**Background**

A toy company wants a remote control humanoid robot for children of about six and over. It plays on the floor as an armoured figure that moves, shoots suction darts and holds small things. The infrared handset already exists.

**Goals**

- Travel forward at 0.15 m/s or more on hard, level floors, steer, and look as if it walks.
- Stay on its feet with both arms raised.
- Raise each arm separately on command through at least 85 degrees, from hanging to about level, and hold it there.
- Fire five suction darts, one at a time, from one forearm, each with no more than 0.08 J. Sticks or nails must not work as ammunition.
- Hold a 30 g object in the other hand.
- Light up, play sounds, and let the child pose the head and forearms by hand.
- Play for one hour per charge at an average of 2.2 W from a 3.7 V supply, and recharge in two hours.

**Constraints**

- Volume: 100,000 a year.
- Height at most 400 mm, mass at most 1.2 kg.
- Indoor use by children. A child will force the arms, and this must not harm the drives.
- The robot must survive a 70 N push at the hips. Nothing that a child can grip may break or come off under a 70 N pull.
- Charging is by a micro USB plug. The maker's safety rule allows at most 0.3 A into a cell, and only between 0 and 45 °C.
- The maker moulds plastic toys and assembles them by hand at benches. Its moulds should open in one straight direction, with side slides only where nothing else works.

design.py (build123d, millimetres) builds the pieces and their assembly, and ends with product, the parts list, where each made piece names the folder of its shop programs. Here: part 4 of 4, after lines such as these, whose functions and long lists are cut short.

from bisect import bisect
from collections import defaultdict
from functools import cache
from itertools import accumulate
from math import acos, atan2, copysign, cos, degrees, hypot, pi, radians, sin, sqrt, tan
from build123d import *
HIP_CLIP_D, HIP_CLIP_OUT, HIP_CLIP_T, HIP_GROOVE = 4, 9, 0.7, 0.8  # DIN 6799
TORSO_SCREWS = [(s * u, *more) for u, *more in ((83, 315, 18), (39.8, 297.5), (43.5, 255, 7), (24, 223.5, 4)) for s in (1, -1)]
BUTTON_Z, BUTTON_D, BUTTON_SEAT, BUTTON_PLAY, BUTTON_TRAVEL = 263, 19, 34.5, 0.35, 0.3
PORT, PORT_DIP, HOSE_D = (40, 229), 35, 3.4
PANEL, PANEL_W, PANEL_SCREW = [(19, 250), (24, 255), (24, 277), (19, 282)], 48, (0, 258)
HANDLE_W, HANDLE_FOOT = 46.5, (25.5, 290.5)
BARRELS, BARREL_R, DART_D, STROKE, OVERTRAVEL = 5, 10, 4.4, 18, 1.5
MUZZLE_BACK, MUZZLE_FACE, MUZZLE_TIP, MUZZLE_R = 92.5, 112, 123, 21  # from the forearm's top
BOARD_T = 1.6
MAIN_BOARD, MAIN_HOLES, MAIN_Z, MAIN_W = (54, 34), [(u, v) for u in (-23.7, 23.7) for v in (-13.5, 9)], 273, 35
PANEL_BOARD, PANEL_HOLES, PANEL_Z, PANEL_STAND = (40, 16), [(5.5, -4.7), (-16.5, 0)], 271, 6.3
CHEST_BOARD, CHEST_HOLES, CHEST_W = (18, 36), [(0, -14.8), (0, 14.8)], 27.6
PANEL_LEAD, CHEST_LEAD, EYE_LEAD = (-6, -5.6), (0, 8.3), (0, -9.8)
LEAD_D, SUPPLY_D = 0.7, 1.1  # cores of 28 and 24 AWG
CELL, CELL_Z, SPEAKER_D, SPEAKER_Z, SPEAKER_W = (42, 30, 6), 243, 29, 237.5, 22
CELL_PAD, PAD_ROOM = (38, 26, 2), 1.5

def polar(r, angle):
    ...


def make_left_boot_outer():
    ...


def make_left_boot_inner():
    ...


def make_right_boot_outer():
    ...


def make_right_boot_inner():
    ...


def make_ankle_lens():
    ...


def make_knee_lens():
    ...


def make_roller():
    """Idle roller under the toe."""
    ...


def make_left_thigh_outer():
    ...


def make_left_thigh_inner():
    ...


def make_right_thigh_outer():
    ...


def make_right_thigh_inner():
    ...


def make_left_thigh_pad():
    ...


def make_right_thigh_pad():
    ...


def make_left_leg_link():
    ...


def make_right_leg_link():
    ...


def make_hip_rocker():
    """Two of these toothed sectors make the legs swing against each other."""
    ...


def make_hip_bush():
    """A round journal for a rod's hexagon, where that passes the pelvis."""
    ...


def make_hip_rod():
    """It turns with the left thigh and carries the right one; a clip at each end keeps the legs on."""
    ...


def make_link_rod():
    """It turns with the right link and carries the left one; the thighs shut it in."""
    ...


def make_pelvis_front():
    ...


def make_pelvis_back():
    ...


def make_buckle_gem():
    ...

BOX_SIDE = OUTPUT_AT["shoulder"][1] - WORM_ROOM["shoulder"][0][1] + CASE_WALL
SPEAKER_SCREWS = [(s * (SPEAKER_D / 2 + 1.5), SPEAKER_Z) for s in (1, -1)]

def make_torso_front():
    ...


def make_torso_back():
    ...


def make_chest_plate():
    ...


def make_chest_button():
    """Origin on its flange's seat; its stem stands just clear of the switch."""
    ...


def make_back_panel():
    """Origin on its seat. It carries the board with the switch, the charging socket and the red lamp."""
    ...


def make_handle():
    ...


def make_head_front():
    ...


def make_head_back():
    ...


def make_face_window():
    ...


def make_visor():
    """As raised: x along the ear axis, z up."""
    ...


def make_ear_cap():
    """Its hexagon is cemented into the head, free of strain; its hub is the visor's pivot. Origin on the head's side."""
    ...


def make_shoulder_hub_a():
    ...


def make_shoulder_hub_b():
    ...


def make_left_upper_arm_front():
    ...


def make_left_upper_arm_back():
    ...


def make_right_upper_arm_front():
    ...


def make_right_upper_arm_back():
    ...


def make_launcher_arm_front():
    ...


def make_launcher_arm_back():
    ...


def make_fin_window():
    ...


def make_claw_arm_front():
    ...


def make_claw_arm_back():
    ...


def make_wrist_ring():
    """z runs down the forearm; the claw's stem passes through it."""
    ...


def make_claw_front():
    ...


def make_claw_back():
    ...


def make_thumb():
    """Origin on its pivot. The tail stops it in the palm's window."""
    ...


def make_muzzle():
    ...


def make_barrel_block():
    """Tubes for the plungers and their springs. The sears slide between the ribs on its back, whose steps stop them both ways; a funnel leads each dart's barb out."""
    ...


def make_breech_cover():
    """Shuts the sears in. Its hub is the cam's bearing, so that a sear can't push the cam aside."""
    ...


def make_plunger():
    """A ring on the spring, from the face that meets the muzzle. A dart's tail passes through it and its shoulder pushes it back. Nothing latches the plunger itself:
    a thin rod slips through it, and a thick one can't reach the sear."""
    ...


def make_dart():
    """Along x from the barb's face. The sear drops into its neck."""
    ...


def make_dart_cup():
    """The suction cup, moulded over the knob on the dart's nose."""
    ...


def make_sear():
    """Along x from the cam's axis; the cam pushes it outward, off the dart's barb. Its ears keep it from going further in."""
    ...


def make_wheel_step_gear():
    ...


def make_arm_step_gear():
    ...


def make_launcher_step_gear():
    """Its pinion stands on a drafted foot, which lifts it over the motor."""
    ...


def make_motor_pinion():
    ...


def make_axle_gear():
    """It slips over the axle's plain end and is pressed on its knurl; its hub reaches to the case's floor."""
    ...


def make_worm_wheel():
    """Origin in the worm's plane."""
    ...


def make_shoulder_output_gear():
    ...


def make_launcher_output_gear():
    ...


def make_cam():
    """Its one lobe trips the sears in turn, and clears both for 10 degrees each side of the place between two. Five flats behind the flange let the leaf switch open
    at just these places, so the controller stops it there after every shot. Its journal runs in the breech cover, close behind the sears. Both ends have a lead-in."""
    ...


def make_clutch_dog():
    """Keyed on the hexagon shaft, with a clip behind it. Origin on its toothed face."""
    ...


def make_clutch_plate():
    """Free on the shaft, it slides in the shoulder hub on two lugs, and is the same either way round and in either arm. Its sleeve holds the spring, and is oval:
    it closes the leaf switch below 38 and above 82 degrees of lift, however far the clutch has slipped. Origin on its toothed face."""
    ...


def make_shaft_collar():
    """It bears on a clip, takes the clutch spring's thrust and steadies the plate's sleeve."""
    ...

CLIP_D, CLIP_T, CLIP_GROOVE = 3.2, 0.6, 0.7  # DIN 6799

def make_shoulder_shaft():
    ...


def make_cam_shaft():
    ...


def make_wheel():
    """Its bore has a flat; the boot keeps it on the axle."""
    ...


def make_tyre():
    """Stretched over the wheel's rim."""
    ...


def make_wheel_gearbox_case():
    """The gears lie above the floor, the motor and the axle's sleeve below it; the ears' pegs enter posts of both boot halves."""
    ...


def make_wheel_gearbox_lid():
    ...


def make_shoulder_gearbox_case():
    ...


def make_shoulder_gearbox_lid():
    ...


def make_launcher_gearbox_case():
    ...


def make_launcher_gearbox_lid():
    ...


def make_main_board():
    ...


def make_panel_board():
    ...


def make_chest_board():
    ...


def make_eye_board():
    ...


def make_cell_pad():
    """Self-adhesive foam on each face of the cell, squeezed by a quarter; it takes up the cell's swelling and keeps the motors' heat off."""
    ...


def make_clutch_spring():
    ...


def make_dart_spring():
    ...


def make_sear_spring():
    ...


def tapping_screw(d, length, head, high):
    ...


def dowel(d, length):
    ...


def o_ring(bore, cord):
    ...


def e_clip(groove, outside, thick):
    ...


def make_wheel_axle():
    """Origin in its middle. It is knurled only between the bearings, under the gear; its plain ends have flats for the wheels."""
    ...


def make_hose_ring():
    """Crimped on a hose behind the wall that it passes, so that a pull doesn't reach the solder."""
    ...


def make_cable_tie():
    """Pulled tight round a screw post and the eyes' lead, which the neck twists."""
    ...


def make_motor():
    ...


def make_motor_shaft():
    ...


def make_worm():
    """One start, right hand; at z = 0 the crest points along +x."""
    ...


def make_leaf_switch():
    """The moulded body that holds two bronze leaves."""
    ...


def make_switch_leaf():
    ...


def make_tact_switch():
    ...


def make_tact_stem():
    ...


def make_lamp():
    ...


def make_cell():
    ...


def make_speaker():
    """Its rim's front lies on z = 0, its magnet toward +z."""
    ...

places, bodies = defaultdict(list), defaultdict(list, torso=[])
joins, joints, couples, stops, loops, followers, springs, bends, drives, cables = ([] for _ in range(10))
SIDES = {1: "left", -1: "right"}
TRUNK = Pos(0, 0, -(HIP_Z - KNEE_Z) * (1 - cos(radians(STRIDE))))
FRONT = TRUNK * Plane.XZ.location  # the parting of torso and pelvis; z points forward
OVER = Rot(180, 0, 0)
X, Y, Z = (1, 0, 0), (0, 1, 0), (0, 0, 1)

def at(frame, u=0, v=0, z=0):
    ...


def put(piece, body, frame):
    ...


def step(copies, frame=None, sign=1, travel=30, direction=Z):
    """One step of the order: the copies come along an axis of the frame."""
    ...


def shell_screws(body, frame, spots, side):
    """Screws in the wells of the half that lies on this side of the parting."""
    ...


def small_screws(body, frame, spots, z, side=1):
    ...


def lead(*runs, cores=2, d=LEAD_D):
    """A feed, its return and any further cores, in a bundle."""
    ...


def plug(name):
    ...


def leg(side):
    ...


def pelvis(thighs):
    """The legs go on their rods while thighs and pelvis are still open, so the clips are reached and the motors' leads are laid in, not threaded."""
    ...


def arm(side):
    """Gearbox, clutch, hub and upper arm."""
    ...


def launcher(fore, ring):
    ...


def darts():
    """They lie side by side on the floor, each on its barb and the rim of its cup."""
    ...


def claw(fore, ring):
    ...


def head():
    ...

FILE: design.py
def torso():
    front, back, plate = (put(n, "torso", FRONT) for n in ("Torso front", "Torso back", "Chest plate"))
    rear = TRUNK * Plane((0, 0, 0), x_dir=(-1, 0, 0), z_dir=Y).location  # the same plane seen from behind
    chest = FRONT * Pos(0, BUTTON_Z)
    button, chest_board = put("Chest button", "button", chest * Pos(0, 0, BUTTON_SEAT)), put("Chest board", "torso", chest * Pos(0, 0, CHEST_W - BOARD_T))
    switch, stem = (put(n, b, chest * Pos(0, 0, CHEST_W)) for n, b in (("Tact switch", "torso"), ("Tact switch stem", "switch stem")))
    bay = FRONT * Pos(0, CELL_Z, BOX_SIDE + PAD_ROOM + CELL[2] / 2)
    cell, pads = put("Cell", "torso", bay), [put("Cell pad", "torso", bay * turn * Pos(0, 0, CELL[2] / 2)) for turn in (Pos(), OVER)]
    handle, panel = put("Handle", "torso", rear * Pos(0, 0, HANDLE_W)), put("Back panel", "torso", rear * Pos(0, 0, PANEL_W))
    panel_board = put("Panel board", "torso", rear * Pos(0, PANEL_Z, PANEL_W - PANEL_STAND - BOARD_T))
    main_board, speaker = put("Main board", "torso", FRONT * Pos(0, MAIN_Z, -MAIN_W - BOARD_T)), put("Speaker", "torso", FRONT * Pos(0, SPEAKER_Z, -SPEAKER_W))
    hose_rings = [put("Hose ring", "torso", FRONT * Plane((s * PORT[0], PORT[1], 0), z_dir=(*polar(s, -s * PORT_DIP), 0)).location * Pos(0, 0, -0.1)) for s in SIDES]
    joins.extend([[plate, front, "glue"], [switch, chest_board, "solder"], *([pad, cell, "glue"] for pad in pads)])
    # the leads of chest and cell are long enough for the front half to lie beside the back; they fold up between the gearboxes
    bend = lambda r: [(r, -2.5), *(polar(r, a) for a in range(0, 181, 45)), (-r, -2.5)]
    folds = lambda x, gap, *turns: [(x, y - gap / 2 + u, z + rise * v) for y, z, rise in turns for u, v in bend(gap / 2)]
    for socket, points in {"chest": [(4, 24, 285), (2.5, 13, 282), *folds(2.5, 6.5, (9, 263, -1), (2.5, 283, 1), (-4, 251, -1)), (2.5, -11, 265), (1.5, -17, 271),
                                     (0, BOARD_T - CHEST_W, BUTTON_Z + CHEST_LEAD[1])],
                           "speaker": [(-4.5, 25.5, 284), (-3.5, 19, 274), (-3.5, 13, 258), (-3.5, 14, 250.5), (-3.5, 18.8, 247.5)],
                           "cell": [(-13, 26.8, 289), (-6, 24.8, 288), (-2.5, 17, 283), (-1.5, 8, 272), *folds(-1.5, 9, (6.5, 255, -1), (-2.5, 283, 1)), (-1.5, -12, 272), (-2, -17, 264),
                                    (-2, -BOX_SIDE - PAD_ROOM - CELL[2] / 2, CELL_Z + CELL[1] / 2)],
                           "panel": [(-15.3, 27.8, 258.7), (-15.2, 25.2, 254.3), (-15, 27.8, 249.8), (-14.3, 33.5, 249.8), (-11.5, 38, 255), (-6, 38, 261.3), (0, 38, 262.7),
                                     (-PANEL_LEAD[0], 39, PANEL_Z + PANEL_LEAD[1])]}.items():
        lead(("torso", TRUNK, [plug(socket), *points]), cores={"chest": 3, "cell": 3, "panel": 4}.get(socket, 2), d=SUPPLY_D if socket == "cell" else LEAD_D)
    for name, travel in (("button", BUTTON_PLAY + BUTTON_TRAVEL), ("switch stem", BUTTON_TRAVEL)):
        joints.append({"name": name, "type": "slide", "on": "torso", "moves": name, "at": at(chest, z=BUTTON_SEAT), "axis": Y, "range": [0, travel]})
    followers.append({"joint": "switch stem", "between": [stem, button], "toward": -1})
    stops.extend([{"joint": "button", "at": 0, "between": [button, front]}, {"joint": "button", "at": BUTTON_PLAY + BUTTON_TRAVEL, "between": [button, stem]},
                  {"joint": "switch stem", "at": BUTTON_TRAVEL, "between": [stem, switch]}])
    return [{"group": "chest board", "steps": [step(chest_board), step([switch, stem], FRONT, 1, 5)]},
            {"group": "cell", "steps": [step(cell), step(pads[0], FRONT, 1, 5), step(pads[1], FRONT, -1, 5)]},
            {"group": "chest", "steps": [step(front), step(plate, FRONT, 1, 35), step(button, FRONT, -1, 45), step("@chest board", FRONT, -1, 40),
                                         small_screws("torso", chest, CHEST_HOLES, CHEST_W - BOARD_T, -1), step("@cell", FRONT, -1, 30)]},
            {"group": "panel", "steps": [step(panel), step(panel_board, rear, -1, 8), small_screws("torso", rear * Pos(0, PANEL_Z), PANEL_HOLES, PANEL_W - PANEL_STAND - BOARD_T, -1)]},
            {"group": "back", "steps": [
                step(back), step(handle, rear, 1, 8), step([put("Shell screw", "torso", rear * Pos(s * HANDLE_FOOT[0], HANDLE_FOOT[1], HANDLE_W - 2) * OVER) for s in SIDES], rear, -1, 50),
                step("@panel", rear, 1, 15), step(put("Shell screw", "torso", rear * Pos(*PANEL_SCREW, PANEL_W + 1.6)), rear, 1, 10), step(speaker, rear, -1, 30),
                small_screws("torso", rear, SPEAKER_SCREWS, SPEAKER_W - 2, -1), step(main_board, rear, -1, 35), small_screws("torso", rear * Pos(0, MAIN_Z), MAIN_HOLES, MAIN_W, -1),
                step(hose_rings, rear, -1, 8)]}]


def fit_together():
    """Places every copy, and gives the order of assembly and what rolls on the floor.
    The torso's back is the tray: all leads are plugged into its open board before legs, arms and chest are laid in."""
    groups, rolling, thighs = torso(), [], []
    for side, name in SIDES.items():
        tyres, roller, closing, steps = leg(side)
        groups, thighs = groups + steps, thighs + closing
        rolling += [[f"{name} wheels", tyres[0]], [f"{name} roller", roller]]
    groups += pelvis(thighs)
    last = []
    for side, hand in ((1, claw), (-1, launcher)):
        fore, ring, steps = arm(side)
        more, closing = hand(fore, ring)
        groups, last = groups + steps + more, last + closing
    more, closing = head()
    return groups + more + [step("@back"), step("@legs", FRONT, 1, 25), step("@left arm", FRONT, 1, 45), step("@right arm", FRONT, 1, 45), step("@chest", FRONT, 1, 45),
                            shell_screws("torso", FRONT, TORSO_SCREWS, -1)] + last + closing + darts(), rolling


def copies(piece, shape):
    return [place * shape for place in places[piece]]


if __name__ == "__main__":
    order, rolling = fit_together()
    assembly = Compound(children=[
        *copies("Torso front", make_torso_front()),  # Torso front
        *copies("Torso back", make_torso_back()),  # Torso back
        *copies("Back panel", make_back_panel()),  # Back panel
        *copies("Pelvis front", make_pelvis_front()),  # Pelvis front
        *copies("Pelvis back", make_pelvis_back()),  # Pelvis back
        *copies("Head front", make_head_front()),  # Head front
        *copies("Head back", make_head_back()),  # Head back
        *copies("Left boot outer", make_left_boot_outer()),  # Left boot outer
        *copies("Left boot inner", make_left_boot_inner()),  # Left boot inner
        *copies("Left thigh outer", make_left_thigh_outer()),  # Left thigh outer
        *copies("Left thigh inner", make_left_thigh_inner()),  # Left thigh inner
        *copies("Right boot outer", make_right_boot_outer()),  # Right boot outer
        *copies("Right boot inner", make_right_boot_inner()),  # Right boot inner
        *copies("Right thigh outer", make_right_thigh_outer()),  # Right thigh outer
        *copies("Right thigh inner", make_right_thigh_inner()),  # Right thigh inner
        *copies("Launcher arm front", make_launcher_arm_front()),  # Launcher arm front
        *copies("Launcher arm back", make_launcher_arm_back()),  # Launcher arm back
        *copies("Claw arm front", make_claw_arm_front()),  # Claw arm front
        *copies("Claw arm back", make_claw_arm_back()),  # Claw arm back
        *copies("Chest plate", make_chest_plate()),  # Chest plate
        *copies("Handle", make_handle()),  # Handle
        *copies("Buckle gem", make_buckle_gem()),  # Buckle gem
        *copies("Left thigh pad", make_left_thigh_pad()),  # Left thigh pad
        *copies("Right thigh pad", make_right_thigh_pad()),  # Right thigh pad
        *copies("Left leg link", make_left_leg_link()),  # Left leg link
        *copies("Right leg link", make_right_leg_link()),  # Right leg link
        *copies("Claw front", make_claw_front()),  # Claw front
        *copies("Claw back", make_claw_back()),  # Claw back
        *copies("Thumb", make_thumb()),  # Thumb
        *copies("Shoulder hub A", make_shoulder_hub_a()),  # Shoulder hub A
        *copies("Shoulder hub B", make_shoulder_hub_b()),  # Shoulder hub B
        *copies("Left upper arm front", make_left_upper_arm_front()),  # Left upper arm front
        *copies("Left upper arm back", make_left_upper_arm_back()),  # Left upper arm back
        *copies("Right upper arm front", make_right_upper_arm_front()),  # Right upper arm front
        *copies("Right upper arm back", make_right_upper_arm_back()),  # Right upper arm back
        *copies("Ear cap", make_ear_cap()),  # Ear cap
        *copies("Chest button", make_chest_button()),  # Chest button
        *copies("Ankle lens", make_ankle_lens()),  # Ankle lens
        *copies("Knee lens", make_knee_lens()),  # Knee lens
        *copies("Muzzle", make_muzzle()),  # Muzzle
        *copies("Fin window", make_fin_window()),  # Fin window
        *copies("Wrist ring", make_wrist_ring()),  # Wrist ring
        *copies("Visor", make_visor()),  # Visor
        *copies("Face window", make_face_window()),  # Face window
        *copies("Wheel gearbox case", make_wheel_gearbox_case()),  # Wheel gearbox case
        *copies("Wheel gearbox lid", make_wheel_gearbox_lid()),  # Wheel gearbox lid
        *copies("Shoulder gearbox case", make_shoulder_gearbox_case()),  # Shoulder gearbox case
        *copies("Shoulder gearbox lid", make_shoulder_gearbox_lid()),  # Shoulder gearbox lid
        *copies("Launcher gearbox case", make_launcher_gearbox_case()),  # Launcher gearbox case
        *copies("Launcher gearbox lid", make_launcher_gearbox_lid()),  # Launcher gearbox lid
        *copies("Barrel block", make_barrel_block()),  # Barrel block
        *copies("Breech cover", make_breech_cover()),  # Breech cover
        *copies("Wheel", make_wheel()),  # Wheel
        *copies("Motor pinion", make_motor_pinion()),  # Motor pinion
        *copies("Wheel step gear", make_wheel_step_gear()),  # Wheel step gear
        *copies("Worm wheel", make_worm_wheel()),  # Worm wheel
        *copies("Shoulder output gear", make_shoulder_output_gear()),  # Shoulder output gear
        *copies("Launcher output gear", make_launcher_output_gear()),  # Launcher output gear
        *copies("Cam", make_cam()),  # Cam
        *copies("Clutch dog", make_clutch_dog()),  # Clutch dog
        *copies("Shaft collar", make_shaft_collar()),  # Shaft collar
        *copies("Hip rocker", make_hip_rocker()),  # Hip rocker
        *copies("Hip bush", make_hip_bush()),  # Hip bush
        *copies("Plunger", make_plunger()),  # Plunger
        *copies("Dart", make_dart()),  # Dart
        *copies("Dart cup", make_dart_cup()),  # Dart cup
        *copies("Cell pad", make_cell_pad()),  # Cell pad
        *copies("Roller", make_roller()),  # Roller
        *copies("Axle gear", make_axle_gear()),  # Axle gear
        *copies("Arm step gear", make_arm_step_gear()),  # Arm step gear
        *copies("Launcher step gear", make_launcher_step_gear()),  # Launcher step gear
        *copies("Clutch plate", make_clutch_plate()),  # Clutch plate
        *copies("Sear", make_sear()),  # Sear
        *copies("Tyre", make_tyre()),  # Tyre
        *copies("Shoulder shaft", make_shoulder_shaft()),  # Shoulder shaft
        *copies("Cam shaft", make_cam_shaft()),  # Cam shaft
        *copies("Hip rod", make_hip_rod()),  # Hip rod
        *copies("Link rod", make_link_rod()),  # Link rod
        *copies("Clutch spring", make_clutch_spring()),  # Clutch spring
        *copies("Dart spring", make_dart_spring()),  # Dart spring
        *copies("Sear spring", make_sear_spring()),  # Sear spring
        *copies("Main board", make_main_board()),  # Main board
        *copies("Panel board", make_panel_board()),  # Panel board
        *copies("Chest board", make_chest_board()),  # Chest board
        *copies("Eye board", make_eye_board()),  # Eye board
        *copies("Shell screw", tapping_screw(2.6, 10, 4.9, 2.1)),  # Shell screw
        *copies("Small screw", tapping_screw(2.2, 8, 4.2, 1.8)),  # Small screw
        *copies("Gear pin", dowel(2, 14)),  # Gear pin
        *copies("Worm wheel pin", dowel(2, 24)),  # Worm wheel pin
        *copies("Roller pin", dowel(2, 20)),  # Roller pin
        *copies("Knee pin", dowel(3, 40)),  # Knee pin
        *copies("Link pin", dowel(3, 50)),  # Link pin
        *copies("Step gear pin", dowel(2, 20)),  # Step gear pin
        *copies("Long gear pin", dowel(2, 28)),  # Long gear pin
        *copies("Output gear pin", dowel(2, 20)),  # Output gear pin
        *copies("Wheel axle", make_wheel_axle()),  # Wheel axle
        *copies("Shaft clip", e_clip(CLIP_D, 7, CLIP_T)),  # Shaft clip
        *copies("Hip clip", e_clip(HIP_CLIP_D, HIP_CLIP_OUT, HIP_CLIP_T)),  # Hip clip
        *copies("Hose ring", make_hose_ring()),  # Hose ring
        *copies("Cable tie", make_cable_tie()),  # Cable tie
        *copies("Swivel ring", o_ring(21, 1.5)),  # Swivel ring
        *copies("Friction ring", o_ring(6, 1.5)),  # Friction ring
        *copies("Motor", make_motor()),  # Motor
        *copies("Motor shaft", make_motor_shaft()),  # Motor shaft
        *copies("Worm", make_worm()),  # Worm
        *copies("Leaf switch", make_leaf_switch()),  # Leaf switch
        *copies("Switch leaf", make_switch_leaf()),  # Switch leaf
        *copies("Tact switch", make_tact_switch()),  # Tact switch
        *copies("Tact switch stem", make_tact_stem()),  # Tact switch stem
        *copies("Green lamp", make_lamp()),  # Green lamp
        *copies("Cell", make_cell()),  # Cell
        *copies("Speaker", make_speaker()),  # Speaker
    ])

    BLACK, LIME, GREEN, SMOKE = "#121214 plastic", "#7ddc1f plastic", "#0b5a2e plastic", "#0a1c14 plastic"  # green and smoke are tinted clear, and the lamps shine through
    SILVER, GREY, WHITE = "#c4c6c9 paint", "#4a4c50 plastic", "white plastic"
    POM, TACT, LEAF = "acetal (POM)", "tact switch 6 x 6 x 4.3, 12 V 50 mA", "leaf switch 16 V 0.1 A"
    MOTOR = "FA-130 brushed DC motor 3.7 V, 7100 rpm, 2 mN m stall, knurled shaft, with 100 nF suppressor"
    MADE = {
        ("ABS", BLACK): ["Torso front", "Torso back", "Back panel", "Pelvis front", "Pelvis back", "Head front", "Head back", "Left boot outer", "Left boot inner",
            "Left thigh outer", "Left thigh inner", "Right boot outer", "Right boot inner", "Right thigh outer", "Right thigh inner", "Launcher arm front",
            "Launcher arm back", "Claw arm front", "Claw arm back"],
        ("ABS", LIME): ["Chest plate", "Handle", "Buckle gem", "Left thigh pad", "Right thigh pad", "Left leg link", "Right leg link", "Claw front", "Claw back",
            "Thumb"],
        ("ABS", SILVER): ["Shoulder hub A", "Shoulder hub B", "Left upper arm front", "Left upper arm back", "Right upper arm front", "Right upper arm back"],
        ("PC", GREEN): ["Ear cap", "Chest button", "Ankle lens", "Knee lens", "Muzzle", "Fin window", "Wrist ring"],
        ("PC", SMOKE): ["Visor", "Face window"],
        ("ABS", GREY): ["Wheel gearbox case", "Wheel gearbox lid", "Shoulder gearbox case", "Shoulder gearbox lid", "Launcher gearbox case", "Launcher gearbox lid",
            "Barrel block", "Breech cover", "Wheel"],
        (POM, WHITE): ["Motor pinion", "Wheel step gear", "Worm wheel", "Shoulder output gear", "Launcher output gear", "Cam", "Clutch dog", "Shaft collar", "Hip rocker",
            "Hip bush", "Plunger"],
        (POM, BLACK): ["Roller"],
        ("PA6", WHITE): ["Axle gear", "Arm step gear", "Launcher step gear", "Clutch plate", "Sear"],
        ("TPE", "black rubber"): ["Tyre"],
        ("PP", "#f2d21b plastic"): ["Dart"],
        ("TPE", "#d8261c plastic"): ["Dart cup"],
        ("foam", "black rubber"): ["Cell pad"],
        ("mild steel S235", "zinc steel"): ["Shoulder shaft", "Cam shaft", "Hip rod", "Link rod"],
        ("spring steel", "steel"): ["Clutch spring", "Dart spring", "Sear spring"],
        ("FR4", "green plastic"): ["Main board", "Panel board", "Chest board", "Eye board"],
    }
    product = {
        "name": "Remote control humanoid toy robot",
        "yearly": 100000,
        "pieces": {
            **{name: {"folder": name.lower().replace(" ", "_"), "material": material, "finish": finish} for (material, finish), names in MADE.items() for name in names},
            "Shell screw": {"bought": "TAPPING 2.6x10"},
            "Small screw": {"bought": "TAPPING 2.2x8"},
            "Gear pin": {"bought": "ISO2338 2x14"},
            "Worm wheel pin": {"bought": "ISO2338 2x24"},
            "Roller pin": {"bought": "ISO2338 2x20"},
            "Knee pin": {"bought": "ISO2338 3x40"},
            "Link pin": {"bought": "ISO2338 3x50"},
            "Step gear pin": {"bought": "ISO2338 2x20"},
            "Long gear pin": {"bought": "ISO2338 2x28"},
            "Output gear pin": {"bought": "ISO2338 2x20"},
            "Wheel axle": {"bought": "knurled axle 2 x 40 with D ends, hardened steel C45", "material": "steel", "finish": "steel"},
            "Shaft clip": {"bought": "DIN6799 3.2"},
            "Hip clip": {"bought": "DIN6799 4"},
            "Hose ring": {"bought": "crimp ring 3.4 x 6 x 2", "material": "aluminium", "finish": "aluminium", "grams": 0.1},
            "Cable tie": {"bought": "cable tie 1.8 x 71", "material": "PA6", "finish": WHITE, "grams": 0.05, "flexible": True},
            "Swivel ring": {"bought": "ORING 21x1.5"},
            "Friction ring": {"bought": "ORING 6x1.5"},
            "Motor": {"bought": MOTOR, "material": "steel", "finish": "zinc steel", "grams": 17},
            "Motor shaft": {"bought": MOTOR, "material": "steel", "finish": "steel", "grams": 0.8},
            "Worm": {"bought": "worm, module 0.5, one start, 2 mm bore", "material": "brass", "finish": "brass", "grams": 1.6},
            "Leaf switch": {"bought": LEAF, "material": "PA6", "finish": BLACK, "grams": 0.2},
            "Switch leaf": {"bought": LEAF, "material": "phosphor bronze", "finish": "brass", "grams": 0.07, "flexible": True},
            "Tact switch": {"bought": TACT, "material": "PA6", "finish": BLACK, "grams": 0.2},
            "Tact switch stem": {"bought": TACT, "material": "PA6", "finish": BLACK, "grams": 0.05},
            "Green lamp": {"bought": "LED 3", "finish": "green plastic"},
            "Cell": {"bought": "lithium polymer battery 603040, 3.7 V 0.7 Ah, with protection board and thermistor", "material": "aluminium", "finish": "aluminium", "grams": 14},
            "Speaker": {"bought": "speaker 29 mm, 8 ohm 0.5 W", "material": "steel", "finish": "zinc steel", "grams": 6},
        },
        "bodies": bodies, "joins": joins, "joints": joints, "stops": stops, "loops": loops, "couples": couples, "followers": followers, "springs": springs, "bends": bends,
        "drives": drives,
        "beside": [f"{piece}-{k + 1}" for piece in ("Dart", "Dart cup") for k in range(BARRELS)],
        "rolls": {"along": [0, -1, 0], "wheels": rolling},
        "tools": [{"on": "Claw front-1", "at": at(places["Claw front"][0], 5.5, -130.5, 4), "payload_kg": 0.03},
                  {"on": "Muzzle-1", "at": at(places["Muzzle"][0], 0, BARREL_R + 3, MUZZLE_TIP), "payload_kg": 0.005}],
        # Supply: one rail, 3.7 V from the cell, through a resettable fuse and a transistor on the main board, which the back panel's slide switch turns on and USB power turns off.
        # It carries 1.9 A at most: the bridges' common shunt holds the motors to 1.5 A, and voice, lamps and controller take 0.4 A.
        # USB gives 5 V and 0.3 A to the charger on the panel board, which reads the cell's thermistor and charges between 0 and 45 C only.
        # Main board: U2 drives the right shoulder, U3 the two wheel motors, U4 the left shoulder and the launcher: 0.5 A each at stall, from bridges of 1 A;
        # the controller reads the shunt and cuts a stalled motor. The voice chip U5 drives the speaker.
        # Unlike leads have unlike plugs: cell PH 3, panel PicoBlade 4, speaker PicoBlade 2, eyes ZH 4, wrist lamp ZH 2, launcher SH 5, shoulders SH 4, chest SH 3, wheels SH 2.
        # The wheel motors' leads run through waist, hips and knees; the launcher's motor, leaf switch and lamp and the wrist's lamp hang on the hoses;
        # the shoulders' leaf switches, the chest board (button, lamp) and the eye board (eyes, infrared receiver) have leads of their own to the controller.
        "cables": cables,
        "order": order,
        "show": [{"light": True, "seconds": 0.4},
                 {"move": {"roll": 90, "left hip": 12, "left shoulder": -45, "left twist": -35, "right shoulder": -20, "neck": -20}, "seconds": 1.2},
                 {"move": {"roll": 180, "left hip": -2, "left shoulder": -80, "right shoulder": 58, "visor": 62, "neck": 15, "left swivel": 25, "thumb": -35}, "seconds": 1.4},
                 {"move": {"firing": 360, "right swivel": 20}, "seconds": 2, "steady": True},
                 {"move": {"roll": 0, "left hip": 0, "left shoulder": 0, "right shoulder": 0, "visor": 0, "neck": 0, "left twist": 0, "left swivel": 0, "right swivel": 0, "thumb": 0}, "seconds": 1.4}],
        "spec": {"grams": 900, "size": [None, None, 360], "volts": 3.7, "watts": 2.2, "run_hours": 1},
    }
